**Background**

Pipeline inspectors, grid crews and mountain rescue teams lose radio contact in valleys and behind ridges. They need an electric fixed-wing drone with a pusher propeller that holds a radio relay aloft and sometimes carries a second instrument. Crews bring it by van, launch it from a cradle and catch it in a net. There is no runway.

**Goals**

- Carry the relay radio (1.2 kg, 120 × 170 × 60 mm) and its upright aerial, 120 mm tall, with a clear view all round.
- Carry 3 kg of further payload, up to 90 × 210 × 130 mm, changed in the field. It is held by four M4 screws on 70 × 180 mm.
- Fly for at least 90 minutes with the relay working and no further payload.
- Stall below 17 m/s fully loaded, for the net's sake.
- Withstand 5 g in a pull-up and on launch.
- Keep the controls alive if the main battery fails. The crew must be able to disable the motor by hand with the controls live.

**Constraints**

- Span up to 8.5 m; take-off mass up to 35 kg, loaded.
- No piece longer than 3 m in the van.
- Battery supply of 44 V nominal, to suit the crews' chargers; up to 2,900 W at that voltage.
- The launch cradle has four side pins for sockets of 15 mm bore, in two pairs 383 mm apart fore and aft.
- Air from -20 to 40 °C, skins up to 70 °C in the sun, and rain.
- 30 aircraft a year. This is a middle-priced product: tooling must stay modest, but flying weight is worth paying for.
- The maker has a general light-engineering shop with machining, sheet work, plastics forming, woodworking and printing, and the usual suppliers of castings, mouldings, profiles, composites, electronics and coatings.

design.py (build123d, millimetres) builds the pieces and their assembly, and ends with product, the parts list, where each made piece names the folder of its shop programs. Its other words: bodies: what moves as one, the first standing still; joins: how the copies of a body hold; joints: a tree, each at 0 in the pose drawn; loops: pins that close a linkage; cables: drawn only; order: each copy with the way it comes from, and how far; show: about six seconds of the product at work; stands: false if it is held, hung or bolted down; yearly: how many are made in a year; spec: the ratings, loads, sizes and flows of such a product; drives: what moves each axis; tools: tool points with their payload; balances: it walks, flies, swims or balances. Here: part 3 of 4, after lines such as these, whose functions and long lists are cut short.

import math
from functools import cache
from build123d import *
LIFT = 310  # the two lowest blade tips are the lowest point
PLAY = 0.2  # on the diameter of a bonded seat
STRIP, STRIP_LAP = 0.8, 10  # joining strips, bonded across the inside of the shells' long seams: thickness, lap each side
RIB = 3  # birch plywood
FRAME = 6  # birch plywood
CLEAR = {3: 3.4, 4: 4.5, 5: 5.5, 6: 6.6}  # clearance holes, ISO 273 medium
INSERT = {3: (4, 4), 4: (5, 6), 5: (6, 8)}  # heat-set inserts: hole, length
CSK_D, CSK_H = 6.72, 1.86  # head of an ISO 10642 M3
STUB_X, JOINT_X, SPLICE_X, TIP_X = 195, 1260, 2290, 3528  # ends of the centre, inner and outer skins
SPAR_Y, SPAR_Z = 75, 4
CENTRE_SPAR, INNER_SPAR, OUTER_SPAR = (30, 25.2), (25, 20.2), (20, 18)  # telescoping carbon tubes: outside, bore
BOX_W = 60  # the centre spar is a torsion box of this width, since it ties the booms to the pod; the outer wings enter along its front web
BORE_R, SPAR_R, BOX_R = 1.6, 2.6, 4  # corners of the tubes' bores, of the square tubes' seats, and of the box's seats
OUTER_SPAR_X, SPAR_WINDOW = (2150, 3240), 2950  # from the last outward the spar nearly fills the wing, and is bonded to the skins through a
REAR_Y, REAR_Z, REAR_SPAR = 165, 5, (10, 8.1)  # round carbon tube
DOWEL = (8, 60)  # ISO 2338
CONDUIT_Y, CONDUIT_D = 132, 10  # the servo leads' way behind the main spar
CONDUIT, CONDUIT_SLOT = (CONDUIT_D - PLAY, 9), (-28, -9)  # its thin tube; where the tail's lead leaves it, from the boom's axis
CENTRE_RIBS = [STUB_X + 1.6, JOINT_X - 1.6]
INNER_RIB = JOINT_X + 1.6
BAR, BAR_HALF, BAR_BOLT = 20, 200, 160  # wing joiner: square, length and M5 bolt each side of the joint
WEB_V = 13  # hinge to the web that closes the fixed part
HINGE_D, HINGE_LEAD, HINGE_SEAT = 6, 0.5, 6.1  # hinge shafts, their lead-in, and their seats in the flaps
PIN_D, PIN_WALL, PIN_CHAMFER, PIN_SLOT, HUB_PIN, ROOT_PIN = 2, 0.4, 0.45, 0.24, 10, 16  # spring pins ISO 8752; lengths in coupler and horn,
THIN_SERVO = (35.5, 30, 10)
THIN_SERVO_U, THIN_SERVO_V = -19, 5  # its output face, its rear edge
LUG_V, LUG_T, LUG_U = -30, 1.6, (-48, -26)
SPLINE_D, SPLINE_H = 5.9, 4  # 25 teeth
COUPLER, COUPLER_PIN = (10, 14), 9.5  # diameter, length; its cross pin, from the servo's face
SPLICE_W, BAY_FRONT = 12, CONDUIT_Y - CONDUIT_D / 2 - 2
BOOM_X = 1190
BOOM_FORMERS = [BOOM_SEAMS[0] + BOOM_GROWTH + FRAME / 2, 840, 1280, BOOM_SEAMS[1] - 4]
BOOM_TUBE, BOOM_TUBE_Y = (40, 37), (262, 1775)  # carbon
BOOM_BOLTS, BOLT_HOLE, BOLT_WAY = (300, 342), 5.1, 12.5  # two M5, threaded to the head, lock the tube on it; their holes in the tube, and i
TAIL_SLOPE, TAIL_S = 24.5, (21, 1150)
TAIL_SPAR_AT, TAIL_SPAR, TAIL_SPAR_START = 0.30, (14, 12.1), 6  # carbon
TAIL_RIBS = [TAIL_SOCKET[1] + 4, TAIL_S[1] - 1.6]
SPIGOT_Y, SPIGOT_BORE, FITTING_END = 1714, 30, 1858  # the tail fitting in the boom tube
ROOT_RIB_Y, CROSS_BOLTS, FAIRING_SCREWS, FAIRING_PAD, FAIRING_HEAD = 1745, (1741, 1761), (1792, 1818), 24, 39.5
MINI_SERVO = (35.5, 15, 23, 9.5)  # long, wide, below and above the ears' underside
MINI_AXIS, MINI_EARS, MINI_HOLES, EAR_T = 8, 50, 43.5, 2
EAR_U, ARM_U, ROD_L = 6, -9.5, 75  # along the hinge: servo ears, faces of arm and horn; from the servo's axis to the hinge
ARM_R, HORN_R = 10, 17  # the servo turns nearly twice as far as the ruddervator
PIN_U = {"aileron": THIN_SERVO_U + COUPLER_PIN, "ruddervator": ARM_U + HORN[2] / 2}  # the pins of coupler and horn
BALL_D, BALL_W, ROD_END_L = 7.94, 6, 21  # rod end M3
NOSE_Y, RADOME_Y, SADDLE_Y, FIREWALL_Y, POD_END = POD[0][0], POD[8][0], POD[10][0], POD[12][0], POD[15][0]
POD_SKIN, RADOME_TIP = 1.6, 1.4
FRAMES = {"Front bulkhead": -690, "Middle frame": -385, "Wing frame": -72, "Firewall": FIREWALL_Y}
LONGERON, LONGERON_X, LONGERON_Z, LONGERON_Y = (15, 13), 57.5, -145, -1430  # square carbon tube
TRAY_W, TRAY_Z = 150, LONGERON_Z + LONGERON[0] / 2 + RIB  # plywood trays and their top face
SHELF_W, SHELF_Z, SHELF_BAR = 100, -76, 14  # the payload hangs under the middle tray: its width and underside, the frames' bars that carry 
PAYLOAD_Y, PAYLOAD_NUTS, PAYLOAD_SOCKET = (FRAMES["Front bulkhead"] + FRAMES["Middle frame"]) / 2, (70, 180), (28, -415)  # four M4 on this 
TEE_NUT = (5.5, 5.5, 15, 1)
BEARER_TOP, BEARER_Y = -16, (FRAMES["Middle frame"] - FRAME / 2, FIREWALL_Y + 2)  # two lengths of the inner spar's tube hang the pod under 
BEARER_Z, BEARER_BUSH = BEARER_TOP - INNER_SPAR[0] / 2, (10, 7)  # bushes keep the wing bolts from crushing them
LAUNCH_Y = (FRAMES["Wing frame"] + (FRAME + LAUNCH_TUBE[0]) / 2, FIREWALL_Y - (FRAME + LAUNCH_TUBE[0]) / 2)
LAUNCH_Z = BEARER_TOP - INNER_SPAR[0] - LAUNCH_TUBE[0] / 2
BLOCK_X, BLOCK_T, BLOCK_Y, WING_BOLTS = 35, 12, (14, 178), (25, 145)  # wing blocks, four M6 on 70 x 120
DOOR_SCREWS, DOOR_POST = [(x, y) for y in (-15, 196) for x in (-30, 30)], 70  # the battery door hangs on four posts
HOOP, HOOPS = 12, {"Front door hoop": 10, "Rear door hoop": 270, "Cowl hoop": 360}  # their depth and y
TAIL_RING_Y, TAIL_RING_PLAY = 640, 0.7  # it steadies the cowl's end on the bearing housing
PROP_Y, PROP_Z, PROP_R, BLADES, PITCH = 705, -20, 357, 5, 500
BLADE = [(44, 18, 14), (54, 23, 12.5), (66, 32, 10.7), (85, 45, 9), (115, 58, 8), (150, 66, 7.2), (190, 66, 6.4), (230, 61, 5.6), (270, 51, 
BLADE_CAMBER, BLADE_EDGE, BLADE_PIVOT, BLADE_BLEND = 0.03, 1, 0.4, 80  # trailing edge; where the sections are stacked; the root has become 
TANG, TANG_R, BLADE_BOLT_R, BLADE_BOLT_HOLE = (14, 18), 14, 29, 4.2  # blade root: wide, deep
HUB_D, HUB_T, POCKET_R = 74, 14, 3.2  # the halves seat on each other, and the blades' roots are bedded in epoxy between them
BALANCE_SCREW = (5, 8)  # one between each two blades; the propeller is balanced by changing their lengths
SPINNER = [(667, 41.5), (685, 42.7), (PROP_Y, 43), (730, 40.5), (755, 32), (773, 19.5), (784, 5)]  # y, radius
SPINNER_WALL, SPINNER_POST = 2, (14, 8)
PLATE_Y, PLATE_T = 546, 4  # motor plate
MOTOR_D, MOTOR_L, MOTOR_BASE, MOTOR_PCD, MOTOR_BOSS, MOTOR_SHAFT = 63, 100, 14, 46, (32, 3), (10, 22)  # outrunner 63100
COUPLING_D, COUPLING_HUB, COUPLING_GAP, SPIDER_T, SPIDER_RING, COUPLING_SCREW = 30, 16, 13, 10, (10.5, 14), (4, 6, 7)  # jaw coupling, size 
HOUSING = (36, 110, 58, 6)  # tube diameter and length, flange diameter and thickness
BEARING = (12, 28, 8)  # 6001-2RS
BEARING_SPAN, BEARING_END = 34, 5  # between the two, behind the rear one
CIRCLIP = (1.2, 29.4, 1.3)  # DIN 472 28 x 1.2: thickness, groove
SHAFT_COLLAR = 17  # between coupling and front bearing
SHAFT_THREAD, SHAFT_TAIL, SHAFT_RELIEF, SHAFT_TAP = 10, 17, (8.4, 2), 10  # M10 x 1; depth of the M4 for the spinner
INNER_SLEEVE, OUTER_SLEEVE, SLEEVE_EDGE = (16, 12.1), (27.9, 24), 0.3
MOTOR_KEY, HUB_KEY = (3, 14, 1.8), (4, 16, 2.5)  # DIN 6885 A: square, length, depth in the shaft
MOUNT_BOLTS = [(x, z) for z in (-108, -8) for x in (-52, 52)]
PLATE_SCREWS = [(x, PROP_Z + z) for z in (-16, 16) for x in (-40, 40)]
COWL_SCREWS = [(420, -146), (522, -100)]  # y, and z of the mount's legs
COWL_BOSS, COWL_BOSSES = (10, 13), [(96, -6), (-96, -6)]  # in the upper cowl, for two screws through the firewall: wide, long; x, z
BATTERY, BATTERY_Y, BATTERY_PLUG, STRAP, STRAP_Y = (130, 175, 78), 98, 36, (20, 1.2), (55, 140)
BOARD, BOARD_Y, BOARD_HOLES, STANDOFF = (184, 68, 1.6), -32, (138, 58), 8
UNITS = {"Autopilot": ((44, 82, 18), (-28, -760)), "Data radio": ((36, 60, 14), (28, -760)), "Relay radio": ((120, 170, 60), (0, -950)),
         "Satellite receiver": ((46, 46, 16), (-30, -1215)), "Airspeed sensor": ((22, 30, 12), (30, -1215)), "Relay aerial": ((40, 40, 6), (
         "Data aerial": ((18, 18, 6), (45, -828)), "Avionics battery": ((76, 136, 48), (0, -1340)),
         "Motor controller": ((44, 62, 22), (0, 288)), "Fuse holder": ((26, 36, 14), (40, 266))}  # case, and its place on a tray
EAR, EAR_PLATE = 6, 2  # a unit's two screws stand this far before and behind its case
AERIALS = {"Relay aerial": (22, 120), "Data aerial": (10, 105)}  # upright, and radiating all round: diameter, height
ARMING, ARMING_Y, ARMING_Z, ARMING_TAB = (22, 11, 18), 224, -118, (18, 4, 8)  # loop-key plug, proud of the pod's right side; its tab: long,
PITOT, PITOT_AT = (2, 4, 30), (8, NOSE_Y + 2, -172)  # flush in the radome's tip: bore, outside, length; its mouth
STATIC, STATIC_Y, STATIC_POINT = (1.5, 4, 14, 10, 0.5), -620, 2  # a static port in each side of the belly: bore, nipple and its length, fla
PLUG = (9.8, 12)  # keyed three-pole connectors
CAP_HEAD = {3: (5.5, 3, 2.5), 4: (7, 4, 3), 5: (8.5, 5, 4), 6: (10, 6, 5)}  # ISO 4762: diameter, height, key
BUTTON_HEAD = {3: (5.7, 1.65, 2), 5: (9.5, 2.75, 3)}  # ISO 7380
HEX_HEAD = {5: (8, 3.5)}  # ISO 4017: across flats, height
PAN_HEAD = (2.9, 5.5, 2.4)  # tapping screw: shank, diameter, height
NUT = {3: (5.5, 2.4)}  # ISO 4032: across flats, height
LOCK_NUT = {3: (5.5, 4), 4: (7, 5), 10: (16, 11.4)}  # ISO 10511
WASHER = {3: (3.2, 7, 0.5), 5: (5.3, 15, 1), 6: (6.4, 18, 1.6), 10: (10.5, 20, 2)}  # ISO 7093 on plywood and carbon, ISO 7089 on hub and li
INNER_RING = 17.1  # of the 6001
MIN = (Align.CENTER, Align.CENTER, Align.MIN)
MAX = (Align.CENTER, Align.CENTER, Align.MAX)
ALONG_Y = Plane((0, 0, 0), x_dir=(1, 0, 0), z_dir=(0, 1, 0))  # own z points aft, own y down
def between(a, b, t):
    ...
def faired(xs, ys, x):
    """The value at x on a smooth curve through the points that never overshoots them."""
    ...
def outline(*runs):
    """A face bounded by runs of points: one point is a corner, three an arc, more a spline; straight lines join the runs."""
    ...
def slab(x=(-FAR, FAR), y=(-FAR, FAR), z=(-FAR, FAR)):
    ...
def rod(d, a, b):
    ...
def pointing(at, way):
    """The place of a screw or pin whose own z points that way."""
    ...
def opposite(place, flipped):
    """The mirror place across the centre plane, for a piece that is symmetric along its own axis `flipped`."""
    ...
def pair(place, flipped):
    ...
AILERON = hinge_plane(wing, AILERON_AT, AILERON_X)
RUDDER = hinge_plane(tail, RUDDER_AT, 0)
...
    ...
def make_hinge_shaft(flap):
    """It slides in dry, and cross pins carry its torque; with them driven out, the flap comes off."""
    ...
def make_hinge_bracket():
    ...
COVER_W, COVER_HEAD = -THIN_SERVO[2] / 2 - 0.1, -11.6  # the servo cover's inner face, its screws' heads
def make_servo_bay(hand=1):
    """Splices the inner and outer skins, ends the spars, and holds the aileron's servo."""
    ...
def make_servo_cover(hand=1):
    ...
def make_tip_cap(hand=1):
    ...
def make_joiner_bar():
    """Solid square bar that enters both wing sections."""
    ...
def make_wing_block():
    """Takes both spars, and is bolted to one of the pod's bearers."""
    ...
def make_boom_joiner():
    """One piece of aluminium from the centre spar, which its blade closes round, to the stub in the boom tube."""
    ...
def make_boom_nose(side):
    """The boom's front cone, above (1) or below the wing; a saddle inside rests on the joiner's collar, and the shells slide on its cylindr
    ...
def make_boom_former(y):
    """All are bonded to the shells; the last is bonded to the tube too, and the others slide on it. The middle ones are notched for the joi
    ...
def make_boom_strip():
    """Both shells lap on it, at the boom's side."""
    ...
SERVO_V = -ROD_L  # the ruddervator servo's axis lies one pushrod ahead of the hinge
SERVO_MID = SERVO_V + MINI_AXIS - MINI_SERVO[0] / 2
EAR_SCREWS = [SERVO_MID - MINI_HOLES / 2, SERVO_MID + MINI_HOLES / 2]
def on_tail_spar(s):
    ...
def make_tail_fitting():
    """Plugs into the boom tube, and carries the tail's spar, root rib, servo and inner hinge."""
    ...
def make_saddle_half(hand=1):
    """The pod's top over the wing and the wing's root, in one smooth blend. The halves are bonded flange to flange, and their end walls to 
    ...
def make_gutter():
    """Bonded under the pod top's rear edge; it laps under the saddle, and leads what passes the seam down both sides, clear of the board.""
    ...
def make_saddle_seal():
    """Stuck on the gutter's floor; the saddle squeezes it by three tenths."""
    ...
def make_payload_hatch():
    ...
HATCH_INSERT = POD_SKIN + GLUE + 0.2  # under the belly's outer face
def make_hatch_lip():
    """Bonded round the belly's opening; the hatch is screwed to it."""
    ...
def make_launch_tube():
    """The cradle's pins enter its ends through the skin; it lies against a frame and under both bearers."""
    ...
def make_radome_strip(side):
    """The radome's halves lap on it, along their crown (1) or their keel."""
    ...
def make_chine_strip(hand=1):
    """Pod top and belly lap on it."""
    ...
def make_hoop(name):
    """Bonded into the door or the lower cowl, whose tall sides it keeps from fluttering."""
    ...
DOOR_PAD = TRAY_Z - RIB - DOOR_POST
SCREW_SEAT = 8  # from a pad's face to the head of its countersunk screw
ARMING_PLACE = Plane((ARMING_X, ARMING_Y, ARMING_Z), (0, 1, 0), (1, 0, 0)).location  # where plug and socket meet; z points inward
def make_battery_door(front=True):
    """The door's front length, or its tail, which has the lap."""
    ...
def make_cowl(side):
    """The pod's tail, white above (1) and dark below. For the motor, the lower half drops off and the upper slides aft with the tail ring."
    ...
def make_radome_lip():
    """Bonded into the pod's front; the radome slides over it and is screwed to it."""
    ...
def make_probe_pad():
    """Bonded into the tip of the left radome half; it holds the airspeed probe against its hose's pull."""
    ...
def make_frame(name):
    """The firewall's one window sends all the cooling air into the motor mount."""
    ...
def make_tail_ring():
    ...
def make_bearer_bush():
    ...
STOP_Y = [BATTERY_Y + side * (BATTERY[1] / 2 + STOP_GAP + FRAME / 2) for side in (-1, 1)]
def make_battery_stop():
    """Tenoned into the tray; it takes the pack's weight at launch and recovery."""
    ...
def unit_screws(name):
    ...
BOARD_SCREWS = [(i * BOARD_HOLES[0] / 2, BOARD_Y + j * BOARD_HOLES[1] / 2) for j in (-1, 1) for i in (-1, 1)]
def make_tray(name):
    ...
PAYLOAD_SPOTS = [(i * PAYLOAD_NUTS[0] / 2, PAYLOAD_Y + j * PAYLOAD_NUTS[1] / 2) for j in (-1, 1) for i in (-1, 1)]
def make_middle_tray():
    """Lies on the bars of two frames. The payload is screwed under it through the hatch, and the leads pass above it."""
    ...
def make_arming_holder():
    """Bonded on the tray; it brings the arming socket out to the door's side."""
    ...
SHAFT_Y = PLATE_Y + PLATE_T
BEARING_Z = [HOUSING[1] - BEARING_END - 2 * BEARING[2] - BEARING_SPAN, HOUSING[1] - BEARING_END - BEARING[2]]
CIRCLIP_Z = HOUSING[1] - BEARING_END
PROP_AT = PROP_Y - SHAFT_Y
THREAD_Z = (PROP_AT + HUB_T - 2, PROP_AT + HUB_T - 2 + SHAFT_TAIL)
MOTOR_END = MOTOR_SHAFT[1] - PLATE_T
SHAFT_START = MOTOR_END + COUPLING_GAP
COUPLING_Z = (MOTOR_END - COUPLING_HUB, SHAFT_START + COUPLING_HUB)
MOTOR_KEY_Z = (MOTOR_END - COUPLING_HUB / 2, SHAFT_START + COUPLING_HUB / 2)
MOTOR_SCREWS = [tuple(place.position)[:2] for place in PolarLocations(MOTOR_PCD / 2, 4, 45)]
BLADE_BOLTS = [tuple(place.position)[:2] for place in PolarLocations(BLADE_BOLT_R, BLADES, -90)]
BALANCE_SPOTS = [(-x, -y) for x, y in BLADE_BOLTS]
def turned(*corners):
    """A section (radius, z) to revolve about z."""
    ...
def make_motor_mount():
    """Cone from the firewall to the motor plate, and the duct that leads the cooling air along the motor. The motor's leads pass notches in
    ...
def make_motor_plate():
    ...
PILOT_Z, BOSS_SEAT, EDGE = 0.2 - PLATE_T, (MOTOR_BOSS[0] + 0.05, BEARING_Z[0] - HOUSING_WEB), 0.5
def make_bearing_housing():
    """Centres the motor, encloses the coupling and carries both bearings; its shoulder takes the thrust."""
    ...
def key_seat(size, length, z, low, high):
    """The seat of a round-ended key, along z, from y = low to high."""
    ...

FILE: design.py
def make_propeller_shaft():
    """A jaw coupling drives its keyed front end, so that the motor bears no thrust and need not be quite in line."""
    stub, collar, seat, thread, (relief, wide) = MOTOR_SHAFT[0] / 2, SHAFT_COLLAR / 2, BEARING[0] / 2, SHAFT_THREAD / 2, SHAFT_RELIEF
    z0, z1, (t0, t1) = SHAFT_START, COUPLING_Z[1], THREAD_Z
    seats = [key_seat(size, length, z, r - deep, r + 1) for (size, length, deep), z, r in ((HUB_KEY, PROP_AT, seat), (MOTOR_KEY, MOTOR_KEY_Z[1], stub))]
    with BuildPart() as shaft:
        revolve(turned((0, z0), (stub - EDGE, z0), (stub, z0 + EDGE), (stub, z1), (collar - EDGE, z1), (collar, z1 + EDGE), (collar, BEARING_Z[0]), (seat, BEARING_Z[0]), (seat, t0 - EDGE), (seat - EDGE, t0),
                       (relief / 2, t0), (relief / 2, t0 + wide), (thread, t0 + wide), (thread, t1 - 2 * EDGE), (thread - 2 * EDGE, t1), (2, t1), (2, t1 - SHAFT_TAP), (1.65, t1 - SHAFT_TAP),
                       (1.65, t1 - SHAFT_TAP - 3), (0, t1 - SHAFT_TAP - 3)), Axis.Z)
        add(seats, mode=Mode.SUBTRACT)
    return shaft.part


def make_sleeve(outside, bore, length):
    with BuildPart() as sleeve:
        Cylinder(outside / 2, length, align=MIN)
        Hole(bore / 2)
        chamfer(sleeve.edges().filter_by(GeomType.CIRCLE), SLEEVE_EDGE)
    return sleeve.part


SPACER_L = PROP_AT - HUB_T - CIRCLIP_Z
HUB_BORE, HUB_KEYWAY = BEARING[0] + 0.03, BEARING[0] / 2 + 1.8


def make_hub_half():
    """z runs from the blades' middle plane; the two halves are alike."""
    with BuildPart() as half:
        with BuildSketch():
            Circle(HUB_D / 2)
            Circle(HUB_BORE / 2, mode=Mode.SUBTRACT)
            with Locations(*BLADE_BOLTS):
                Circle(BLADE_BOLT_HOLE / 2, mode=Mode.SUBTRACT)
            with Locations(*BALANCE_SPOTS):
                Circle(BALANCE_SCREW[0] / 2, mode=Mode.SUBTRACT)  # M5
        extrude(amount=HUB_T)
        chamfer(half.faces().sort_by(Axis.Z)[-1].edges().filter_by(lambda edge: edge.radius > BLADE_BOLT_HOLE), EDGE)
        with BuildSketch():
            with PolarLocations(TANG_R - POCKET_R + HUB_D / 4, BLADES, -90):
                RectangleRounded(HUB_D / 2, TANG[0] + PLAY, POCKET_R)
        extrude(amount=(TANG[1] + PLAY) / 2, mode=Mode.SUBTRACT)
        add(slab((-HUB_KEY[0] / 2, HUB_KEY[0] / 2), (0, HUB_KEYWAY)), mode=Mode.SUBTRACT)
    return half.part


def blade_section(r):
    """Back, nose, face and trailing edge at the radius r; near the hub they turn into the four sides of the root."""
    radii, chords, depths = zip(*BLADE)
    chord, thick = faired(radii, chords, r), faired(radii, depths, r)
    t = min((r - radii[0]) / (BLADE_BLEND - radii[0]), 1)
    foil = t * t * (3 - 2 * t)
    angle = between(math.pi / 2, math.atan2(PITCH, 2 * math.pi * r), foil)

    def point(s, side, box_s, box_side):
        half = 5 * (thick - 0.3 * BLADE_EDGE) * (0.2969 * math.sqrt(s) - 0.126 * s - 0.3516 * s ** 2 + 0.2843 * s ** 3 - 0.1036 * s ** 4) + BLADE_EDGE * s / 2
        along = chord * between(box_s - 0.5, s - BLADE_PIVOT, foil)
        across = between(box_side * thick / 2, 4 * BLADE_CAMBER * chord * s * (1 - s) + side * half, foil)
        return along * math.cos(angle) + across * math.sin(angle), along * math.sin(angle) - across * math.cos(angle), r

    flank = lambda side: [point(((k + 2) / 8) ** 2, side, (k / 6) ** 1.5, side) for k in range(7)]
    nose = [point((k / 8) ** 2, math.copysign(1, k), 0, k / 2) for k in range(2, -3, -1)]
    return outline(flank(1)[::-1], nose, flank(-1))


def make_blade():
    """Upright, on the propeller's axis; it turns toward -x and blows aft. The five of a set are matched by weight."""
    root = BLADE[0][0]
    with BuildPart() as blade:
        loft([blade_section(between(root, PROP_R, (1 - math.cos(math.pi * (k + 2) / 28)) / 2) if 0 < k < 24 else root if k == 0 else PROP_R) for k in range(25)])
        add(slab((-TANG[0] / 2, TANG[0] / 2), (-TANG[1] / 2, TANG[1] / 2), (TANG_R, root)))
        add(rod(BLADE_BOLT_HOLE, (0, -TANG[1], BLADE_BOLT_R), (0, TANG[1], BLADE_BOLT_R)), mode=Mode.SUBTRACT)
    return blade.part


def spinner_line(y0, y1, inset=0.0):
    ys = [between(y0, y1, k / 16) for k in range(17)]
    radius = lambda y: faired(*zip(*SPINNER), y)
    return [(radius(y) - inset * math.hypot(1, (radius(y) - radius(y - 0.1)) / 0.1), 0, y - PROP_Y) for y in ys]


def make_spinner(rear):
    """Parted in the blades' plane, from which z runs: the skirt is bonded on the hub, the cone comes off."""
    seat, land, (post, bore) = (HUB_D + PLAY) / 2, HUB_T - 2, SPINNER_POST
    corners = lambda *points: [[(r, 0, z)] for r, z in points]
    if rear:
        foot, tip = THREAD_Z[1] - PROP_AT, SPINNER[-1][0] - PROP_Y
        inside = spinner_line(PROP_Y + land + 3, SPINNER[-1][0] - 5, SPINNER_WALL)
        profile = outline(spinner_line(PROP_Y + 0.1, SPINNER[-1][0]), *corners((bore / 2, tip), (bore / 2, foot + 4), (CLEAR[4] / 2, foot + 4), (CLEAR[4] / 2, foot), (post / 2, foot), (post / 2, inside[-1][2])),
                          inside[::-1], *corners((seat, land), (seat, 0.1 + EDGE), (seat + EDGE, 0.1)))
    else:
        profile = outline(spinner_line(SPINNER[0][0], PROP_Y - 0.1), *corners((seat + EDGE, -0.1), (seat, -0.1 - EDGE), (seat, -land)), spinner_line(SPINNER[0][0], PROP_Y - land - 3, SPINNER_WALL)[::-1])
    with BuildPart() as spinner:
        revolve(profile, Axis.Z)
        with PolarLocations(HUB_D / 2, BLADES, -90):
            Box(20, TANG[0] + 1, TANG[1] + 1, mode=Mode.SUBTRACT)
    return spinner.part


def make_power_board():
    with BuildPart() as board:
        with BuildSketch():
            RectangleRounded(BOARD[0], BOARD[1], 3)
            with GridLocations(*BOARD_HOLES, 2, 2):
                Circle(3.2 / 2, mode=Mode.SUBTRACT)
        extrude(amount=BOARD[2])
    return board.part


# ======== Bought parts

def make_square_tube(size, length, bolts=(), bushes=(), wider=0):
    """Along x from its origin; a joiner bolt passes its lower wall, a bush both walls. A box is wider, toward +y."""
    with BuildPart() as tube:
        with BuildSketch(Plane.YZ):
            with Locations((wider / 2, 0)):
                RectangleRounded(size[0] + wider, size[0], BORE_R + (size[0] - size[1]) / 2)
                RectangleRounded(size[1] + wider, size[1], BORE_R, mode=Mode.SUBTRACT)
        extrude(amount=length)
        for x in bolts:
            add(rod(CLEAR[5], (x, 0, 0), (x, 0, -size[0])), mode=Mode.SUBTRACT)
        for x in bushes:
            add(rod(BEARER_BUSH[0] + PLAY, (x, 0, size[0]), (x, 0, -size[0])), mode=Mode.SUBTRACT)
    return tube.part


def make_round_tube(size, length):
    with BuildPart() as tube:
        Cylinder(size[0] / 2, length, align=MIN)
        Hole(size[1] / 2)
    return tube.part


def make_boom_tube(hand):
    """Drilled upright for the joiner's bolts, and square to the tail panel for the tail's."""
    with BuildPart() as tube:
        add(make_round_tube(BOOM_TUBE, BOOM_TUBE_L))
        for d, ys, lean in ((BOLT_HOLE, BOOM_BOLTS, 0), (CLEAR[4], CROSS_BOLTS, hand * TAIL_SLOPE)):
            with Locations(*[Pos(0, 0, y - BOOM_TUBE_Y[0]) * Rot(0, 0, lean) for y in ys]):
                Cylinder(d / 2, 2 * BOOM_TUBE[0], rotation=(90, 0, 0), mode=Mode.SUBTRACT)
    return tube.part


def make_conduit(x0, x1):
    """Along x, in its place along the span, but centred on y = z = 0; where it passes the boom joiner, its rear half is cut away."""
    with BuildPart() as conduit:
        add(along_x(CONDUIT[0], 0, 0, x0, x1))
        add([along_x(CONDUIT[1], 0, 0, x0, x1), slab([BOOM_X + x for x in CONDUIT_SLOT], (0, CONDUIT_D))], mode=Mode.SUBTRACT)
    return conduit.part


def make_spring_pin(length):
    with BuildPart() as pin:
        with Locations((0, 0, -length / 2)):
            Cylinder(PIN_D / 2, length)
            chamfer(pin.edges().filter_by(GeomType.CIRCLE), PIN_CHAMFER, 0.5 * PIN_WALL)
            Cylinder(PIN_D / 2 - PIN_WALL, length, mode=Mode.SUBTRACT)
        with Locations((0, -PIN_D / 2, -length / 2)):
            Box(PIN_SLOT, PIN_D, length, mode=Mode.SUBTRACT)
    return pin.part


def make_flanged(bore, outside, length, flange, thick):
    """Tee nuts and static ports: the flange stands on z = 0."""
    with BuildPart() as part:
        Cylinder(flange / 2, thick, align=MIN)
        Cylinder(outside / 2, length, align=MAX)
        Hole(bore / 2)
    return part.part


def jaws(count, first, bore):
    """Sectors of an eighth of a turn."""
    arc = lambda r, middle: [Vector(r, 0).rotate(Axis.Z, middle + a) for a in (-22.5, 0, 22.5)]
    return [outline(arc(COUPLING_D / 2, first + k * 360 / count), arc(bore / 2, first + k * 360 / count)[::-1]) for k in range(count)]


def make_coupling_hub():
    """From its back face; the keyway lies toward +y."""
    thread, _, at = COUPLING_SCREW
    with BuildPart() as hub:
        Cylinder(COUPLING_D / 2, COUPLING_HUB, align=MIN)
        extrude([Pos(0, 0, COUPLING_HUB) * jaw for jaw in jaws(2, 45, SPIDER_RING[1])], (COUPLING_GAP + SPIDER_T) / 2, (0, 0, 1))
        Hole(MOTOR_SHAFT[0] / 2 + 0.01)
        add([slab((-MOTOR_KEY[0] / 2, MOTOR_KEY[0] / 2), (0, MOTOR_SHAFT[0] / 2 + 1.4)), along_x(thread, 0, at, 0, COUPLING_D)], mode=Mode.SUBTRACT)
    return hub.part


def make_spider():
    with BuildPart() as spider:
        Cylinder(SPIDER_RING[1] / 2, COUPLING_GAP)
        extrude(jaws(4, 0, SPIDER_RING[0]), SPIDER_T / 2, (0, 0, 1), both=True)
        Hole(SPIDER_RING[0] / 2)
    return spider.part


def make_screw(d, length, head="cap"):
    """Socket screws: cap, button, countersunk or set."""
    across, high, key = {"cap": CAP_HEAD.get(d), "button": BUTTON_HEAD.get(d), "countersunk": (CSK_D, 0, 2), "set": (d, 0, d / 2)}[head]
    top = {"cap": [(d / 2, 0), (across / 2, 0), (across / 2, high)], "button": [(d / 2, 0), (across / 2, 0), (across / 2, 0.15 * high), (0.4 * across, 0.6 * high), (0.22 * across, high)],
           "countersunk": [(d / 2, -CSK_H), (across / 2, 0)], "set": [(d / 2, 0)]}[head]
    with BuildPart() as screw:
        revolve(turned((0, -length), (d / 2, -length), *top, (0, high)), Axis.Z)
        with BuildSketch(Plane.XY.offset(high)):
            RegularPolygon(key / 2, 6, major_radius=False)
        extrude(amount=-0.4 * d, mode=Mode.SUBTRACT)
    return screw.part


def make_hexagon_bolt(d, length):
    flats, high = HEX_HEAD[d]
    with BuildPart() as bolt:
        with BuildSketch():
            RegularPolygon(flats / 2, 6, major_radius=False)
        extrude(amount=high)
        Cylinder(d / 2, length, align=MAX)
    return bolt.part

def make_tapping_screw(length):
    d, across, high = PAN_HEAD
    with BuildPart() as screw:
        Cylinder(across / 2, high, align=MIN)
        fillet(screw.edges().sort_by(Axis.Z)[-1], 1)
        Cylinder(d / 2, length, align=MAX)
    return screw.part


def make_nut(d, flats, high):
    with BuildPart() as nut:
        with BuildSketch():
            RegularPolygon(flats / 2, 6, major_radius=False)
            Circle(d / 2, mode=Mode.SUBTRACT)
        extrude(amount=high)
    return nut.part


def make_standoff(length, thread):
    flats = NUT[3][0]
    with BuildPart() as standoff:
        Cylinder(0.59 * flats, length, align=MIN)
        chamfer(standoff.edges().filter_by(GeomType.CIRCLE), 0.08 * flats)
        with BuildSketch():
            RegularPolygon(flats / 2, 6, major_radius=False, rotation=30)
        extrude(amount=length, mode=Mode.INTERSECT)
        with Locations((0, 0, 0), (0, 0, length - thread)):
            Cylinder(3 / 2, thread, align=MIN, mode=Mode.SUBTRACT)
    return standoff.part


def make_key(size, length):
    with BuildPart() as key:
        with BuildSketch():
            SlotOverall(length, size)
        extrude(amount=size)
        chamfer([edge for face in key.faces().filter_by(Axis.Z) for edge in face.edges()], 0.2)
    return key.part


def make_ring(bore, outside, high, align=MIN):
    """Washers, inserts, bearing rings and the airspeed probe."""
    with BuildPart() as ring:
        Cylinder(outside / 2, high, align=align)
        Hole(bore / 2)
    return ring.part


def make_pin(d, length, align=MIN):
    with BuildPart() as pin:
        Cylinder(d / 2, length, align=align)
    return pin.part


def make_circlip():
    outer, lug, back, hole, gap = CIRCLIP[1] / 2, 4.8, 2.9, 2, 5.4
    reach, across = outer - lug + hole, gap / 2 + hole
    turn = math.asin(across / reach)
    with BuildPart() as ring:
        with BuildSketch() as flat:
            Circle(outer + back)
            with Locations((0, -0.2 * back)):
                Circle(outer - 0.8 * back, mode=Mode.SUBTRACT)
            with Locations(Rot(0, 0, math.degrees(turn)) * Pos(-gap / 4, -outer)):
                Rectangle(2 * hole + gap / 2, 2 * lug)
            mirror(about=Plane.YZ)
            Circle(outer, mode=Mode.INTERSECT)
            Rectangle(gap, 2 * outer, align=(Align.CENTER, Align.MAX), mode=Mode.SUBTRACT)
            fillet(flat.vertices(), 0.2 * back)
            with Locations(*[(side * across, -reach * math.cos(turn)) for side in (-1, 1)]):
                Circle(hole / 2, mode=Mode.SUBTRACT)
        extrude(amount=CIRCLIP[0])
    return ring.part


def make_motor_stator():
    with BuildPart() as stator:
        add([rod(MOTOR_D, (0, 0, -PLATE_T), (0, 0, -PLATE_T - MOTOR_BASE)), rod(MOTOR_D - 10, (0, 0, -PLATE_T), (0, 0, 8 - PLATE_T - MOTOR_L)), rod(MOTOR_BOSS[0], (0, 0, -PLATE_T), (0, 0, MOTOR_BOSS[1] - PLATE_T))])
        Hole(MOTOR_SHAFT[0] / 2 + 0.05)
        add([rod(4, (x, y, -PLATE_T), (x, y, -PLATE_T - 8)) for x, y in MOTOR_SCREWS], mode=Mode.SUBTRACT)
    return stator.part


def make_motor_bell():
    front, (size, length, deep) = -PLATE_T - MOTOR_L, MOTOR_KEY
    seat = key_seat(size - 0.02, length, MOTOR_KEY_Z[0], MOTOR_SHAFT[0] / 2 - deep, MOTOR_SHAFT[0])  # P9
    with BuildPart() as bell:
        add(rod(MOTOR_D, (0, 0, front), (0, 0, -PLATE_T - MOTOR_BASE - 1)))
        add(rod(MOTOR_D - 9, (0, 0, front + 7.8), (0, 0, 0)), mode=Mode.SUBTRACT)
        with PolarLocations(18, 6):
            Hole(5)
        add(rod(MOTOR_SHAFT[0], (0, 0, front), (0, 0, MOTOR_END)))
        add(seat, mode=Mode.SUBTRACT)
    return bell.part


def spline_shape(z0, z1):
    """The servos' 25-tooth spline, along z."""
    teeth = [((SPLINE_D / 2 - 0.25 * (k % 2)) * math.cos(k * math.pi / 25), (SPLINE_D / 2 - 0.25 * (k % 2)) * math.sin(k * math.pi / 25), z0) for k in range(50)]
    return Solid.extrude(outline(*([p] for p in teeth)), (0, 0, z1 - z0))


def make_servo_output():
    """From the face of the case."""
    with BuildPart() as output:
        Cylinder(SPLINE_D / 2, 4, align=MAX)
        add(spline_shape(0, SPLINE_H))
        add(rod(3, (0, 0, SPLINE_H), (0, 0, -2)), mode=Mode.SUBTRACT)
    return output.part


def make_wing_servo():
    long, wide, thick = THIN_SERVO
    with BuildPart() as case:
        add(slab((THIN_SERVO_U - long, THIN_SERVO_U), (THIN_SERVO_V - wide, THIN_SERVO_V), (-thick / 2, thick / 2)))
        with BuildSketch():
            with Locations(*[(u, LUG_V + 2) for u in LUG_U]):
                RectangleRounded(8, 12, 2)
            with Locations(*[(u, LUG_V) for u in LUG_U]):
                Circle(CLEAR[3] / 2, mode=Mode.SUBTRACT)
        extrude(amount=LUG_T / 2, both=True)
        add(along_x(SPLINE_D + 0.1, 0, 0, THIN_SERVO_U - 4.1, THIN_SERVO_U), mode=Mode.SUBTRACT)
    return case.part


def make_coupler():
    with BuildPart() as coupler:
        add(rod(COUPLER[0], (0, 0, 0.3), (0, 0, 0.3 + COUPLER[1])))
        add([spline_shape(0, SPLINE_H), rod(HINGE_D + 0.05, (0, 0, SPLINE_H), (0, 0, 20)), rod(PIN_D, (0, 10, COUPLER_PIN), (0, -10, COUPLER_PIN))], mode=Mode.SUBTRACT)
    return coupler.part


SERVO_FACE = EAR_U - MINI_SERVO[3]
ARM_T = 5


def make_tail_servo():
    long, wide, below, _ = MINI_SERVO
    with BuildPart() as case:
        add(slab((SERVO_FACE, EAR_U + below), (SERVO_MID - long / 2, SERVO_MID + long / 2), (-wide / 2, wide / 2)))
        add(slab((EAR_U - EAR_T, EAR_U), (SERVO_MID - MINI_EARS / 2, SERVO_MID + MINI_EARS / 2), (-wide / 2, wide / 2)))
        add([along_x(3.2, v, 0, 0, EAR_U) for v in EAR_SCREWS], mode=Mode.SUBTRACT)
        add(along_x(SPLINE_D + 0.1, SERVO_V, 0, SERVO_FACE, SERVO_FACE + 4.1), mode=Mode.SUBTRACT)
    return case.part


def make_servo_arm():
    """From the face of the case."""
    top = SERVO_FACE - ARM_U
    with BuildPart() as arm:
        with BuildSketch(Plane.XY.offset(top)):
            SlotCenterPoint((0, ARM_R / 2), (0, 0), 9)
            Circle(CLEAR[3] / 2, mode=Mode.SUBTRACT)
            with Locations((0, ARM_R)):
                Circle(3 / 2, mode=Mode.SUBTRACT)  # M3
        extrude(amount=-ARM_T)
        add(spline_shape(0, SPLINE_H), mode=Mode.SUBTRACT)
    return arm.part


def make_rod_end():
    with BuildPart() as body:
        Cylinder(6, 4.5, rotation=(90, 0, 0))
        add(rod(6.5, (0, 0, -ROD_END_L), (0, 0, -5)))
        with BuildSketch(Plane.XY.offset(-ROD_END_L)):
            RegularPolygon(3.5, 6, major_radius=False)
        extrude(amount=3)
        add(rod(3, (0, 0, -ROD_END_L), (0, 0, 10 - ROD_END_L)), mode=Mode.SUBTRACT)
        Sphere(BALL_D / 2 + 0.03, mode=Mode.SUBTRACT)
    return body.part


def make_rod_end_ball():
    with BuildPart() as ball:
        Sphere(BALL_D / 2)
        Box(BALL_D, BALL_W, BALL_D, mode=Mode.INTERSECT)
        Cylinder(3 / 2, BALL_W, rotation=(90, 0, 0), mode=Mode.SUBTRACT)
    return ball.part


def make_connector(half):
    """The "plug", the "socket" or the "pair"; they meet at z = 0, and the pins' uneven places key them."""
    pins = [rod(1.5, (x, y, 1), (x, y, -6)) for x, y in ((-2.4, -1), (2.4, -1), (0, 2.6))]
    with BuildPart() as connector:
        add(rod(PLUG[0], (0, 0, 0 if half == "plug" else -PLUG[1]), (0, 0, 0 if half == "socket" else PLUG[1])))
        add(pins, mode=Mode.SUBTRACT if half == "socket" else Mode.ADD)
    return connector.part


def make_battery():
    with BuildPart() as battery:
        Box(*BATTERY, align=MIN)
        fillet(battery.edges(), SPAR_R)
        with Locations((BATTERY_PLUG, BATTERY[1] / 2, BATTERY[2] / 2)):
            Box(ARMING[0], 2 * ARMING[2], ARMING[1])  # its XT90 plug
    return battery.part


def make_strap():
    """Round the battery and both longerons."""
    low = LONGERON[0] + RIB
    with BuildPart() as strap:
        with BuildSketch(Plane.XZ):
            with Locations((0, (BATTERY[2] - low) / 2)):
                RectangleRounded(BATTERY[0] + 2 * STRAP[1], BATTERY[2] + low + 2 * STRAP[1], SPAR_R + STRAP[1])
                RectangleRounded(BATTERY[0], BATTERY[2] + low, SPAR_R, mode=Mode.SUBTRACT)
        extrude(amount=STRAP[0] / 2, both=True)
    return strap.part


def make_unit(name):
    wide, long, high = UNITS[name][0]
    with BuildPart() as unit:
        with BuildSketch():
            RectangleRounded(wide, long, 3)
        extrude(amount=high)
        with BuildSketch():
            SlotCenterToCenter(long + 2 * EAR, 9, rotation=90)
            with GridLocations(0, long + 2 * EAR, 1, 2):
                Circle(CLEAR[3] / 2, mode=Mode.SUBTRACT)
        extrude(amount=EAR_PLATE)
        if name in AERIALS:
            d, tall = AERIALS[name]
            Cylinder(d / 2, tall, align=MIN)
            fillet(unit.edges().sort_by(Axis.Z)[-1], d / 4)
    return unit.part


def make_arming_part(plug):
    """XT90 socket, or the plug that bridges its two poles; they meet at z = 0."""
    pins = [rod(4.5, (x, 0, -1), (x, 0, 10)) for x in (-5.5, 5.5)]
    with BuildPart() as part:
        Box(*ARMING, align=MAX if plug else MIN)
        add(pins, mode=Mode.ADD if plug else Mode.SUBTRACT)
        if plug:
            long, thick, eye = ARMING_TAB
            with BuildSketch(Plane.XZ):
                with Locations((0, -ARMING[2] - long / 2 + 2)):
                    RectangleRounded(ARMING[0] - 2, long + 4, 4)
                with Locations((0, -ARMING[2] - long / 2)):
                    Circle(eye / 2, mode=Mode.SUBTRACT)
            extrude(amount=thick / 2, both=True)
    return part.part


# ======== Places; where there are two sides, the left comes first

UP = Pos(0, 0, LIFT)
X, Y, Z = Vector(1, 0, 0), Vector(0, 1, 0), Vector(0, 0, 1)
SIDES = {"left": 1, "right": -1}
AILERONS = pair(UP * AILERON.location, "z")
TAILS = [UP * place for place in TAIL_PLACES]
RUDDERS = [place * RUDDER.location for place in TAILS]
BOOMS = [UP * Pos(hand * BOOM_X, 0, 0) for hand in SIDES.values()]
SHAFT = UP * Pos(0, SHAFT_Y, PROP_Z) * ALONG_Y.location
HUB = SHAFT * Pos(0, 0, PROP_AT)
WEB = Pos(0, -WEB_V - RIB / 2, 0) * Rot(90, 0, 0)
WING_OUTPUT = Plane.YZ.offset(THIN_SERVO_U).location
TAIL_OUTPUT = Plane((SERVO_FACE, SERVO_V, 0), -Y, -X).location
BALL_U = ARM_U - WASHER[3][2] - BALL_W / 2
BALLS = [Vector(BALL_U, SERVO_V, ARM_R), Vector(BALL_U, 0, HORN_R)]
ROD_WAY = (BALLS[1] - BALLS[0]).normalized()
ROD_ENDS = [Plane(ball, X.cross(ROD_WAY), side * ROD_WAY).location for ball, side in zip(BALLS, (-1, 1))]
PUSHROD = 50  # its length
COUPLING = [SHAFT * Pos(0, 0, COUPLING_Z[0]), SHAFT * Pos(0, 0, COUPLING_Z[1]) * Rot(0, 180, 0)]
CONDUIT_X = {"centre": (BLOCK_X - BLOCK_T / 2 - 1, JOINT_X - PLUG[1] - 0.1), "inner": (JOINT_X + PLUG[1] + 0.1, SPLICE_X + SPLICE_W / 2)}
BOARD_Z, UNDER_TRAY = TRAY_Z + STANDOFF, TRAY_Z - RIB
UNIT_SCREWS = [spot for unit in UNITS for spot in unit_screws(unit)]
SPAR_END = SPLICE_X + SPLICE_W / 2
CENTRE_STRIP = nose_strip_place("centre")
CENTRE_STRIPS = [CENTRE_STRIP[0].position.X, -CENTRE_STRIP[0].position.X - CENTRE_STRIP[1]]  # the chord is even here, so one strip fits both sides
SPAR_L = {"centre": 2 * JOINT_X, "inner": SPAR_END - JOINT_X - 0.1, "outer": OUTER_SPAR_X[1] - OUTER_SPAR_X[0], "tail": (on_tail_spar(TAIL_S[1] - 2) - on_tail_spar(TAIL_SPAR_START)).length}
LONGERON_L, BEARER_L, BOOM_TUBE_L = FIREWALL_Y + FRAME / 2 - LONGERON_Y, BEARER_Y[1] - BEARER_Y[0], BOOM_TUBE_Y[1] - BOOM_TUBE_Y[0]


def both(place, flipped="z"):
    return pair(UP * place, flipped)


def within(frames, *places):
    return [frame * place for frame in frames for place in places]


def across_x(x):
    return Plane.YZ.offset(x).location


def across_y(y):
    return Plane.XZ.offset(-y).location


def sided(places, flipped="y"):
    """These places on the left, then their mirror places."""
    return [UP * place for place in places] + [opposite(UP * place, flipped) for place in places]


def at_each(places, piece):
    return [place * piece for place in places]


def facing(way, z, spots):
    """Upright screws, nuts or inserts at the height z."""
    return [UP * pointing((x, y, z), way) for x, y in spots]


WING_BOLT_SPOTS = [(x, y) for x in (BLOCK_X, -BLOCK_X) for y in WING_BOLTS]
M3_INSERTS = [*sided([AILERON.location * pointing((u, LUG_V, LUG_T / 2), -Z) for u in LUG_U]),
              *within(TAILS, *[pointing((0, y, side * FAIRING_PAD), side * Z) for side in (1, -1) for y in FAIRING_SCREWS]),
              *[UP * pointing((0, y, z), -Z) for y, z in COWL_SCREWS], *[UP * place * Pos(0, 0, -POD_SKIN - 0.6) for place in radome_screws()],
              *within([UP], *[place * Pos(0, 0, -HATCH_INSERT) for place in HATCH_SCREWS])]

if __name__ == "__main__":
    assembly = Compound(children=[
        UP * across_y(FRAMES["Wing frame"]) * make_frame("Wing frame"),  # Wing frame-1
        UP * across_y(FRAMES["Middle frame"]) * make_frame("Middle frame"),  # Middle frame-1
        UP * across_y(FRAMES["Front bulkhead"]) * make_frame("Front bulkhead"),  # Front bulkhead-1
        UP * across_y(FIREWALL_Y) * make_frame("Firewall"),  # Firewall-1
        UP * across_y(TAIL_RING_Y) * make_tail_ring(),  # Tail ring-1
        *at_each(both(Pos(LONGERON_X, LONGERON_Y, LONGERON_Z) * Rot(0, 0, 90), "y"), make_square_tube(LONGERON, LONGERON_L)),  # Longeron
        *at_each(both(Pos(BLOCK_X, BEARER_Y[0], BEARER_Z) * Rot(0, 0, 90), "y"), make_square_tube(INNER_SPAR, BEARER_L, bushes=[y - BEARER_Y[0] for y in WING_BOLTS])),  # Wing bearer
        *at_each(facing(Z, BEARER_Z, WING_BOLT_SPOTS), make_bearer_bush()),  # Bearer bush
        *at_each([UP * Pos(0, y, LAUNCH_Z) for y in LAUNCH_Y], make_launch_tube()),  # Launch tube
        UP * Pos(0, 0, TRAY_Z - RIB / 2) * make_tray("Nose tray"),  # Nose tray-1
        UP * Pos(0, 0, SHELF_Z + FRAME / 2) * make_middle_tray(),  # Middle tray-1
        *at_each(facing(Z, SHELF_Z + FRAME, PAYLOAD_SPOTS), make_flanged(4, *TEE_NUT)),  # Payload nut
        UP * pointing((*PAYLOAD_SOCKET, SHELF_Z + FRAME - PLUG[1]), -Z) * make_connector("socket"),  # Payload socket-1
        UP * Pos(0, 0, TRAY_Z - RIB / 2) * make_tray("Battery tray"),  # Battery tray-1
        UP * POD_FRAME * make_pod_skin(1),  # Pod top-1
        UP * POD_FRAME * make_pod_skin(-1),  # Pod belly-1
        UP * POD_FRAME * make_chine_strip(1),  # Left chine strip-1
        UP * POD_FRAME * make_chine_strip(-1),  # Right chine strip-1
        UP * make_hatch_lip(),  # Hatch lip-1
        UP * make_payload_hatch(),  # Payload hatch-1
        *at_each(within([UP], *HATCH_SCREWS), make_screw(3, 8, "button")),  # Hatch screw
        *at_each(within([UP], *static_ports()), make_flanged(*STATIC)),  # Static port
        UP * make_gutter(),  # Gutter-1
        UP * make_saddle_seal(),  # Saddle seal-1
        UP * POD_FRAME * make_radome(1),  # Left radome half-1
        UP * POD_FRAME * make_radome(-1),  # Right radome half-1
        UP * POD_FRAME * make_radome_strip(1),  # Radome crown strip-1
        UP * POD_FRAME * make_radome_strip(-1),  # Radome keel strip-1
        UP * make_radome_lip(),  # Radome lip-1
        *at_each(within([UP], *radome_screws()), make_screw(3, 8, "button")),  # Radome screw
        UP * make_saddle_half(1),  # Left saddle half-1
        UP * make_saddle_half(-1),  # Right saddle half-1
        UP * make_battery_door(),  # Battery door-1
        UP * make_battery_door(False),  # Battery door tail-1
        UP * across_y(HOOPS["Front door hoop"]) * make_hoop("Front door hoop"),  # Front door hoop-1
        UP * across_y(HOOPS["Rear door hoop"]) * make_hoop("Rear door hoop"),  # Rear door hoop-1
        *at_each(facing(Z, DOOR_PAD, DOOR_SCREWS), make_standoff(DOOR_POST, 10)),  # Door post
        *at_each(facing(Z, TRAY_Z, DOOR_SCREWS), make_screw(3, 8, "button")),  # Post screw
        *at_each(facing(-Z, DOOR_PAD - SCREW_SEAT, DOOR_SCREWS), make_screw(3, 16, "countersunk")),  # Door screw
        UP * make_cowl(1),  # Upper cowl-1
        *at_each([UP * pointing((x, FIREWALL_Y - FRAME / 2, z), -Y) for x, z in COWL_BOSSES], make_screw(4, 12)),  # Upper cowl screw
        *at_each([UP * pointing((x, FIREWALL_Y + FRAME / 2, z), -Y) for x, z in COWL_BOSSES], make_ring(4, *INSERT[4], MAX)),  # Upper cowl insert
        UP * make_cowl(-1),  # Lower cowl-1
        UP * across_y(HOOPS["Cowl hoop"]) * make_hoop("Cowl hoop"),  # Cowl hoop-1
        *at_each([UP * pointing((0, y, z - SCREW_SEAT), -Z) for y, z in COWL_SCREWS], make_screw(3, 12, "countersunk")),  # Cowl screw
        *at_each(M3_INSERTS, make_ring(3, *INSERT[3], MAX)),  # M3 insert

        *at_each([UP * Pos(0, y, TRAY_Z) * across_y(0) for y in STOP_Y], make_battery_stop()),  # Battery stop
        UP * Pos(0, BATTERY_Y, TRAY_Z) * make_battery(),  # Battery-1
        *at_each([UP * Pos(0, y, TRAY_Z) for y in STRAP_Y], make_strap()),  # Battery strap
        UP * Pos(0, BOARD_Y, BOARD_Z) * make_power_board(),  # Power board-1
        *at_each(facing(Z, TRAY_Z, BOARD_SCREWS), make_standoff(STANDOFF, STANDOFF / 2)),  # Board standoff
        *at_each(facing(Z, BOARD_Z + BOARD[2], BOARD_SCREWS), make_screw(3, 5, "button")),  # Board screw
        *at_each(facing(-Z, UNDER_TRAY, BOARD_SCREWS), make_screw(3, 6, "button")),  # Standoff screw
        UP * Pos(*UNITS["Autopilot"][1], TRAY_Z) * make_unit("Autopilot"),  # Autopilot-1
        UP * Pos(*UNITS["Data radio"][1], TRAY_Z) * make_unit("Data radio"),  # Data radio-1
        UP * Pos(*UNITS["Relay radio"][1], TRAY_Z) * make_unit("Relay radio"),  # Relay radio-1
        UP * Pos(*UNITS["Satellite receiver"][1], TRAY_Z) * make_unit("Satellite receiver"),  # Satellite receiver-1
        UP * Pos(*UNITS["Airspeed sensor"][1], TRAY_Z) * make_unit("Airspeed sensor"),  # Airspeed sensor-1
        UP * Pos(*UNITS["Relay aerial"][1], TRAY_Z) * make_unit("Relay aerial"),  # Relay aerial-1
        UP * Pos(*UNITS["Data aerial"][1], TRAY_Z) * make_unit("Data aerial"),  # Data aerial-1
        UP * Pos(*UNITS["Avionics battery"][1], TRAY_Z) * make_unit("Avionics battery"),  # Avionics battery-1
        UP * Pos(*UNITS["Motor controller"][1], TRAY_Z) * make_unit("Motor controller"),  # Motor controller-1
        UP * Pos(*UNITS["Fuse holder"][1], TRAY_Z) * make_unit("Fuse holder"),  # Fuse holder-1
        *at_each(facing(Z, TRAY_Z + EAR_PLATE, UNIT_SCREWS), make_screw(3, 10, "button")),  # Unit screw
        *at_each(facing(-Z, UNDER_TRAY, UNIT_SCREWS), make_nut(3, *LOCK_NUT[3])),  # Unit nut
        UP * make_arming_holder(),  # Arming holder-1
        UP * ARMING_PLACE * make_arming_part(False),  # Arming socket-1
        UP * ARMING_PLACE * make_arming_part(True),  # Arming plug-1
        UP * make_probe_pad(),  # Probe pad-1
        UP * pointing(PITOT_AT, Y) * make_ring(*PITOT),  # Airspeed probe-1

        UP * make_motor_mount(),  # Motor mount-1
        *at_each([UP * pointing((x, FIREWALL_Y + FRAME / 2, z), -Y) for x, z in MOUNT_BOLTS], make_ring(5, *INSERT[5], MAX)),  # Mount insert
        *at_each([UP * pointing((x, FIREWALL_Y - FRAME / 2, z), -Y) for x, z in MOUNT_BOLTS], make_ring(*WASHER[5])),  # Mount washer
        *at_each([UP * pointing((x, FIREWALL_Y - FRAME / 2 - WASHER[5][2], z), -Y) for x, z in MOUNT_BOLTS], make_screw(5, 16)),  # Mount bolt
        *at_each([UP * pointing((x, PLATE_Y, z), Y) for x, z in PLATE_SCREWS], make_ring(4, *INSERT[4], MAX)),  # Plate insert
        *at_each([UP * pointing((x, SHAFT_Y, z), Y) for x, z in PLATE_SCREWS], make_screw(4, 10)),  # Plate screw
        SHAFT * Pos(0, 0, -PLATE_T / 2) * make_motor_plate(),  # Motor plate-1
        SHAFT * make_motor_stator(),  # Motor stator-1
        SHAFT * make_motor_bell(),  # Motor bell-1
        *at_each([SHAFT * Plane((0, MOTOR_SHAFT[0] / 2 - MOTOR_KEY[2], z), Z, Y).location for z in MOTOR_KEY_Z], make_key(*MOTOR_KEY[:2])),  # Motor key
        *at_each(COUPLING, make_coupling_hub()),  # Coupling hub
        SHAFT * Pos(0, 0, sum(COUPLING_Z) / 2) * make_spider(),  # Coupling spider-1
        *at_each(within(COUPLING, pointing((MOTOR_SHAFT[0] / 2 + COUPLING_SCREW[1], 0, COUPLING_SCREW[2]), X)), make_screw(*COUPLING_SCREW[:2], "set")),  # Coupling screw
        *at_each([SHAFT * Pos(x, y, HOUSING[3]) for x, y in MOTOR_SCREWS], make_screw(4, 16)),  # Motor screw
        SHAFT * make_bearing_housing(),  # Bearing housing-1
        SHAFT * make_propeller_shaft(),  # Propeller shaft-1
        *at_each([SHAFT * Pos(0, 0, z) for z in BEARING_Z], make_ring(BEARING[0], INNER_RING, BEARING[2])),  # Bearing inner ring
        *at_each([SHAFT * Pos(0, 0, z) for z in BEARING_Z], make_ring(INNER_RING + 0.1, *BEARING[1:])),  # Bearing outer ring
        SHAFT * Pos(0, 0, BEARING_Z[0] + BEARING[2]) * make_sleeve(*INNER_SLEEVE, BEARING_SPAN),  # Inner sleeve-1
        SHAFT * Pos(0, 0, BEARING_Z[0] + BEARING[2]) * make_sleeve(*OUTER_SLEEVE, BEARING_SPAN),  # Outer sleeve-1
        SHAFT * Pos(0, 0, CIRCLIP_Z) * make_circlip(),  # Circlip-1
        SHAFT * Pos(0, 0, CIRCLIP_Z) * make_sleeve(*INNER_SLEEVE, SPACER_L),  # Hub spacer-1
        HUB * Plane((0, BEARING[0] / 2 - HUB_KEY[2], 0), Z, Y).location * make_key(*HUB_KEY[:2]),  # Hub key-1
        *at_each([HUB * Rot(0, 180, 0), HUB], make_hub_half()),  # Hub half
        *at_each([UP * Pos(0, PROP_Y, PROP_Z) * Rot(0, k * 360 / BLADES, 0) for k in range(BLADES)], make_blade()),  # Blade
        *at_each([HUB * pointing((x, y, -HUB_T), -Z) for x, y in BLADE_BOLTS], make_screw(4, 35)),  # Blade bolt
        *at_each([HUB * Pos(x, y, HUB_T) for x, y in BLADE_BOLTS], make_nut(4, *LOCK_NUT[4])),  # Blade nut
        *at_each([HUB * Pos(x, y, HUB_T - 1) for x, y in BALANCE_SPOTS], make_screw(*BALANCE_SCREW, "set")),  # Balance screw
        HUB * Pos(0, 0, HUB_T) * make_ring(*WASHER[10]),  # Propeller washer-1
        HUB * Pos(0, 0, HUB_T + WASHER[10][2]) * make_nut(10, *LOCK_NUT[10]),  # Propeller nut-1
        HUB * make_spinner(False),  # Spinner skirt-1
        HUB * make_spinner(True),  # Spinner cone-1
        SHAFT * Pos(0, 0, THREAD_Z[1] + 4) * make_screw(4, 12),  # Spinner screw-1

        *at_each(both(across_x(BLOCK_X)), make_wing_block()),  # Wing block
        *at_each(facing(-Z, BEARER_TOP - INNER_SPAR[0], WING_BOLT_SPOTS), make_ring(*WASHER[6])),  # Wing washer
        *at_each(facing(-Z, BEARER_TOP - INNER_SPAR[0] - WASHER[6][2], WING_BOLT_SPOTS), make_screw(6, 35)),  # Wing bolt
        UP * Pos(-JOINT_X, SPAR_Y, SPAR_Z) * make_square_tube(CENTRE_SPAR, SPAR_L["centre"], [BAR_BOLT, SPAR_L["centre"] - BAR_BOLT], wider=BOX_W - CENTRE_SPAR[0]),  # Centre spar-1
        *at_each(both(Pos(JOINT_X, SPAR_Y, SPAR_Z) * Rot(0, 0, 180), "y"), make_square_tube(INNER_SPAR, BAR_HALF, [BAR_BOLT])),  # Spar sleeve
        *at_each(both(Pos(JOINT_X + 0.1, SPAR_Y, SPAR_Z), "y"), make_square_tube(INNER_SPAR, SPAR_L["inner"], [BAR_BOLT - 0.1])),  # Inner spar
        *at_each(both(Pos(OUTER_SPAR_X[0], SPAR_Y, SPAR_Z), "y"), make_square_tube(OUTER_SPAR, SPAR_L["outer"])),  # Outer spar
        UP * pointing((-JOINT_X, REAR_Y, REAR_Z), X) * make_round_tube(REAR_SPAR, SPAR_L["centre"]),  # Centre rear spar-1
        *at_each(both(pointing((JOINT_X + 0.1, REAR_Y, REAR_Z), X), "y"), make_round_tube(REAR_SPAR, SPAR_L["inner"])),  # Inner rear spar
        *at_each(both(Pos(0, CONDUIT_Y, SPAR_Z)), make_conduit(*CONDUIT_X["centre"])),  # Centre conduit
        *at_each(both(Pos(0, CONDUIT_Y, SPAR_Z)), make_conduit(*CONDUIT_X["inner"])),  # Inner conduit
        *at_each(both(Pos(JOINT_X, SPAR_Y, SPAR_Z), "y"), make_joiner_bar()),  # Joiner bar
        *at_each(sided([pointing((JOINT_X - BAR_BOLT, SPAR_Y, SPAR_Z - CENTRE_SPAR[0] / 2), -Z), pointing((JOINT_X + BAR_BOLT, SPAR_Y, SPAR_Z - INNER_SPAR[0] / 2), -Z)]), make_screw(5, 20, "button")),  # Joiner bolt
        *at_each(both(pointing((JOINT_X - DOWEL[1] / 2, REAR_Y, REAR_Z), X), "y"), make_pin(*DOWEL)),  # Wing dowel
        *at_each(both(pointing((JOINT_X, CONDUIT_Y, SPAR_Z), X), "x"), make_connector("socket")),  # Wing socket
        *at_each(both(pointing((JOINT_X, CONDUIT_Y, SPAR_Z), X), "x"), make_connector("plug")),  # Wing plug
        *at_each(sided([across_x(x) for x in CENTRE_RIBS], "z"), make_wing_rib(CENTRE_RIBS[0])),  # Centre rib
        *at_each(both(across_x(INNER_RIB)), make_wing_rib(INNER_RIB)),  # Inner rib
        UP * make_core("centre", 1, 1),  # Left centre upper core-1
        UP * make_core("centre", -1, 1),  # Left centre lower core-1
        UP * make_core("inner", 1, 1),  # Left inner upper core-1
        UP * make_core("inner", -1, 1),  # Left inner lower core-1
        UP * make_core("outer", 1, 1),  # Left outer upper core-1
        UP * make_core("outer", -1, 1),  # Left outer lower core-1
        UP * make_core("centre", 1, -1),  # Right centre upper core-1
        UP * make_core("centre", -1, -1),  # Right centre lower core-1
        UP * make_core("inner", 1, -1),  # Right inner upper core-1
        UP * make_core("inner", -1, -1),  # Right inner lower core-1
        UP * make_core("outer", 1, -1),  # Right outer upper core-1
        UP * make_core("outer", -1, -1),  # Right outer lower core-1
        *at_each([UP * Pos(x, STRIP_LAP, 0) for x in CENTRE_STRIPS], make_nose_strip("centre")),  # Centre nose strip
        both(nose_strip_place("inner")[0], "x")[0] * make_nose_strip("inner", 1),  # Left inner nose strip-1
        both(nose_strip_place("outer")[0], "x")[0] * make_nose_strip("outer", 1),  # Left outer nose strip-1
        both(nose_strip_place("inner")[0], "x")[1] * make_nose_strip("inner", -1),  # Right inner nose strip-1
        both(nose_strip_place("outer")[0], "x")[1] * make_nose_strip("outer", -1),  # Right outer nose strip-1
        UP * make_wing_skin("centre", 1, 1),  # Left centre upper skin-1

        UP * make_wing_skin("centre", -1, 1),  # Left centre lower skin-1
        UP * make_wing_skin("inner", 1, 1),  # Left inner upper skin-1
        UP * make_wing_skin("inner", -1, 1),  # Left inner lower skin-1
        UP * make_wing_skin("outer", 1, 1),  # Left outer upper skin-1
        UP * make_wing_skin("outer", -1, 1),  # Left outer lower skin-1
        UP * make_wing_skin("centre", 1, -1),  # Right centre upper skin-1
        UP * make_wing_skin("centre", -1, -1),  # Right centre lower skin-1
        UP * make_wing_skin("inner", 1, -1),  # Right inner upper skin-1
        UP * make_wing_skin("inner", -1, -1),  # Right inner lower skin-1
        UP * make_wing_skin("outer", 1, -1),  # Right outer upper skin-1
        UP * make_wing_skin("outer", -1, -1),  # Right outer lower skin-1
        UP * make_tip_cap(1),  # Left tip cap-1
        UP * make_tip_cap(-1),  # Right tip cap-1

        UP * make_servo_bay(1),  # Left servo bay-1
        UP * make_servo_bay(-1),  # Right servo bay-1
        UP * make_servo_cover(1),  # Left servo cover-1
        UP * make_servo_cover(-1),  # Right servo cover-1
        *at_each(sided([AILERON.location * pointing((u, LUG_V, COVER_HEAD), -Z) for u in LUG_U]), make_screw(3, 16, "countersunk")),  # Cover screw
        *at_each(AILERONS, make_wing_servo()),  # Aileron servo
        *at_each(both(AILERON.location * WING_OUTPUT, "x"), make_servo_output()),  # Aileron servo output
        *at_each(both(AILERON.location * WING_OUTPUT, "x"), make_coupler()),  # Coupler
        *at_each(both(AILERON.location * pointing((PIN_U["aileron"], 0, -HUB_PIN / 2), -Z), "y"), make_spring_pin(HUB_PIN)),  # Coupler pin
        *at_each(within(AILERONS, *[Pos(u, 0, ROOT_PIN / 2) for u in root_pins("aileron")]) + within(RUDDERS, *[Pos(u, 0, ROOT_PIN / 2) for u in root_pins("ruddervator")]), make_spring_pin(ROOT_PIN)),  # Flap pin
        *at_each(both(AILERON.location * WEB), make_hinge_web("aileron")),  # Aileron web
        *at_each(within(AILERONS, *[Pos(u, 0, 0) for u in flap_hinges("aileron")]) + within(RUDDERS, *[Pos(u, 0, 0) for u in flap_hinges("ruddervator")]), make_hinge_bracket()),  # Hinge bracket
        *at_each(both(AILERON.location, "y"), make_hinge_shaft("aileron")),  # Aileron shaft
        *at_each(AILERONS, make_flap_skin("aileron", 1)),  # Aileron skin A
        *at_each(AILERONS, make_flap_skin("aileron", -1)),  # Aileron skin B
        *at_each(within(AILERONS, across_x(flap_ribs("aileron")[0])), make_flap_rib("aileron", 0)),  # Aileron rib A
        *at_each(within(AILERONS, across_x(flap_ribs("aileron")[1])), make_flap_rib("aileron", 1)),  # Aileron rib B
        *at_each(AILERONS, make_flap_root("aileron")),  # Aileron root

        *at_each(BOOMS, make_boom_joiner()),  # Boom joiner
        *at_each(within(BOOMS, *[pointing((0, y, -BOOM_TUBE[0] / 2), -Z) for y in BOOM_BOLTS]), make_hexagon_bolt(5, 40)),  # Boom bolt
        BOOMS[0] * Pos(0, BOOM_TUBE_Y[0], 0) * ALONG_Y.location * make_boom_tube(1),  # Left boom tube-1
        BOOMS[1] * Pos(0, BOOM_TUBE_Y[0], 0) * ALONG_Y.location * make_boom_tube(-1),  # Right boom tube-1
        *at_each(within(BOOMS, across_y(BOOM_FORMERS[0])), make_boom_former(BOOM_FORMERS[0])),  # Boom former A
        *at_each(within(BOOMS, across_y(BOOM_FORMERS[1])), make_boom_former(BOOM_FORMERS[1])),  # Boom former B
        *at_each(within(BOOMS, across_y(BOOM_FORMERS[2])), make_boom_former(BOOM_FORMERS[2])),  # Boom former C
        *at_each(within(BOOMS, across_y(BOOM_FORMERS[3])), make_boom_former(BOOM_FORMERS[3])),  # Boom former D
        *at_each(BOOMS, make_boom_nose(1)),  # Upper boom nose
        *at_each(BOOMS, make_boom_nose(-1)),  # Lower boom nose
        *at_each(within(BOOMS, Rot(0, 0, 0), Rot(0, 180, 0)), make_boom_shell()),  # Boom shell
        *at_each(within(BOOMS, Rot(0, 0, 0), Rot(0, 180, 0)), make_boom_strip()),  # Boom strip

        *at_each(TAILS, make_tail_fitting()),  # Tail fitting
        *at_each(within(TAILS, pointing((0, SPIGOT_Y, 0), Y)), make_connector("pair")),  # Tail connector
        *at_each(within(TAILS, *[Pos(0, y, BOOM_TUBE[0] / 2) for y in CROSS_BOLTS]), make_screw(4, 50)),  # Tail bolt
        *at_each(within(TAILS, *[pointing((0, y, -BOOM_TUBE[0] / 2), -Z) for y in CROSS_BOLTS]), make_nut(4, *LOCK_NUT[4])),  # Tail nut
        *at_each(within(TAILS, pointing(on_tail_spar(TAIL_SPAR_START), TAIL_SPAR_LINE.direction)), make_round_tube(TAIL_SPAR, SPAR_L["tail"])),  # Tail spar
        *at_each(within(TAILS, across_x(TAIL_RIBS[0])), make_tail_rib(TAIL_RIBS[0])),  # Tail rib A
        *at_each(within(TAILS, across_x(TAIL_RIBS[1])), make_tail_rib(TAIL_RIBS[1])),  # Tail rib B
        *at_each(TAILS, make_core("tail", 1)),  # Tail core A
        *at_each(TAILS, make_core("tail", -1)),  # Tail core B
        *at_each(within(TAILS, nose_strip_place("tail")[0]), make_nose_strip("tail")),  # Tail nose strip
        *at_each(within(RUDDERS, WEB), make_hinge_web("ruddervator")),  # Ruddervator web
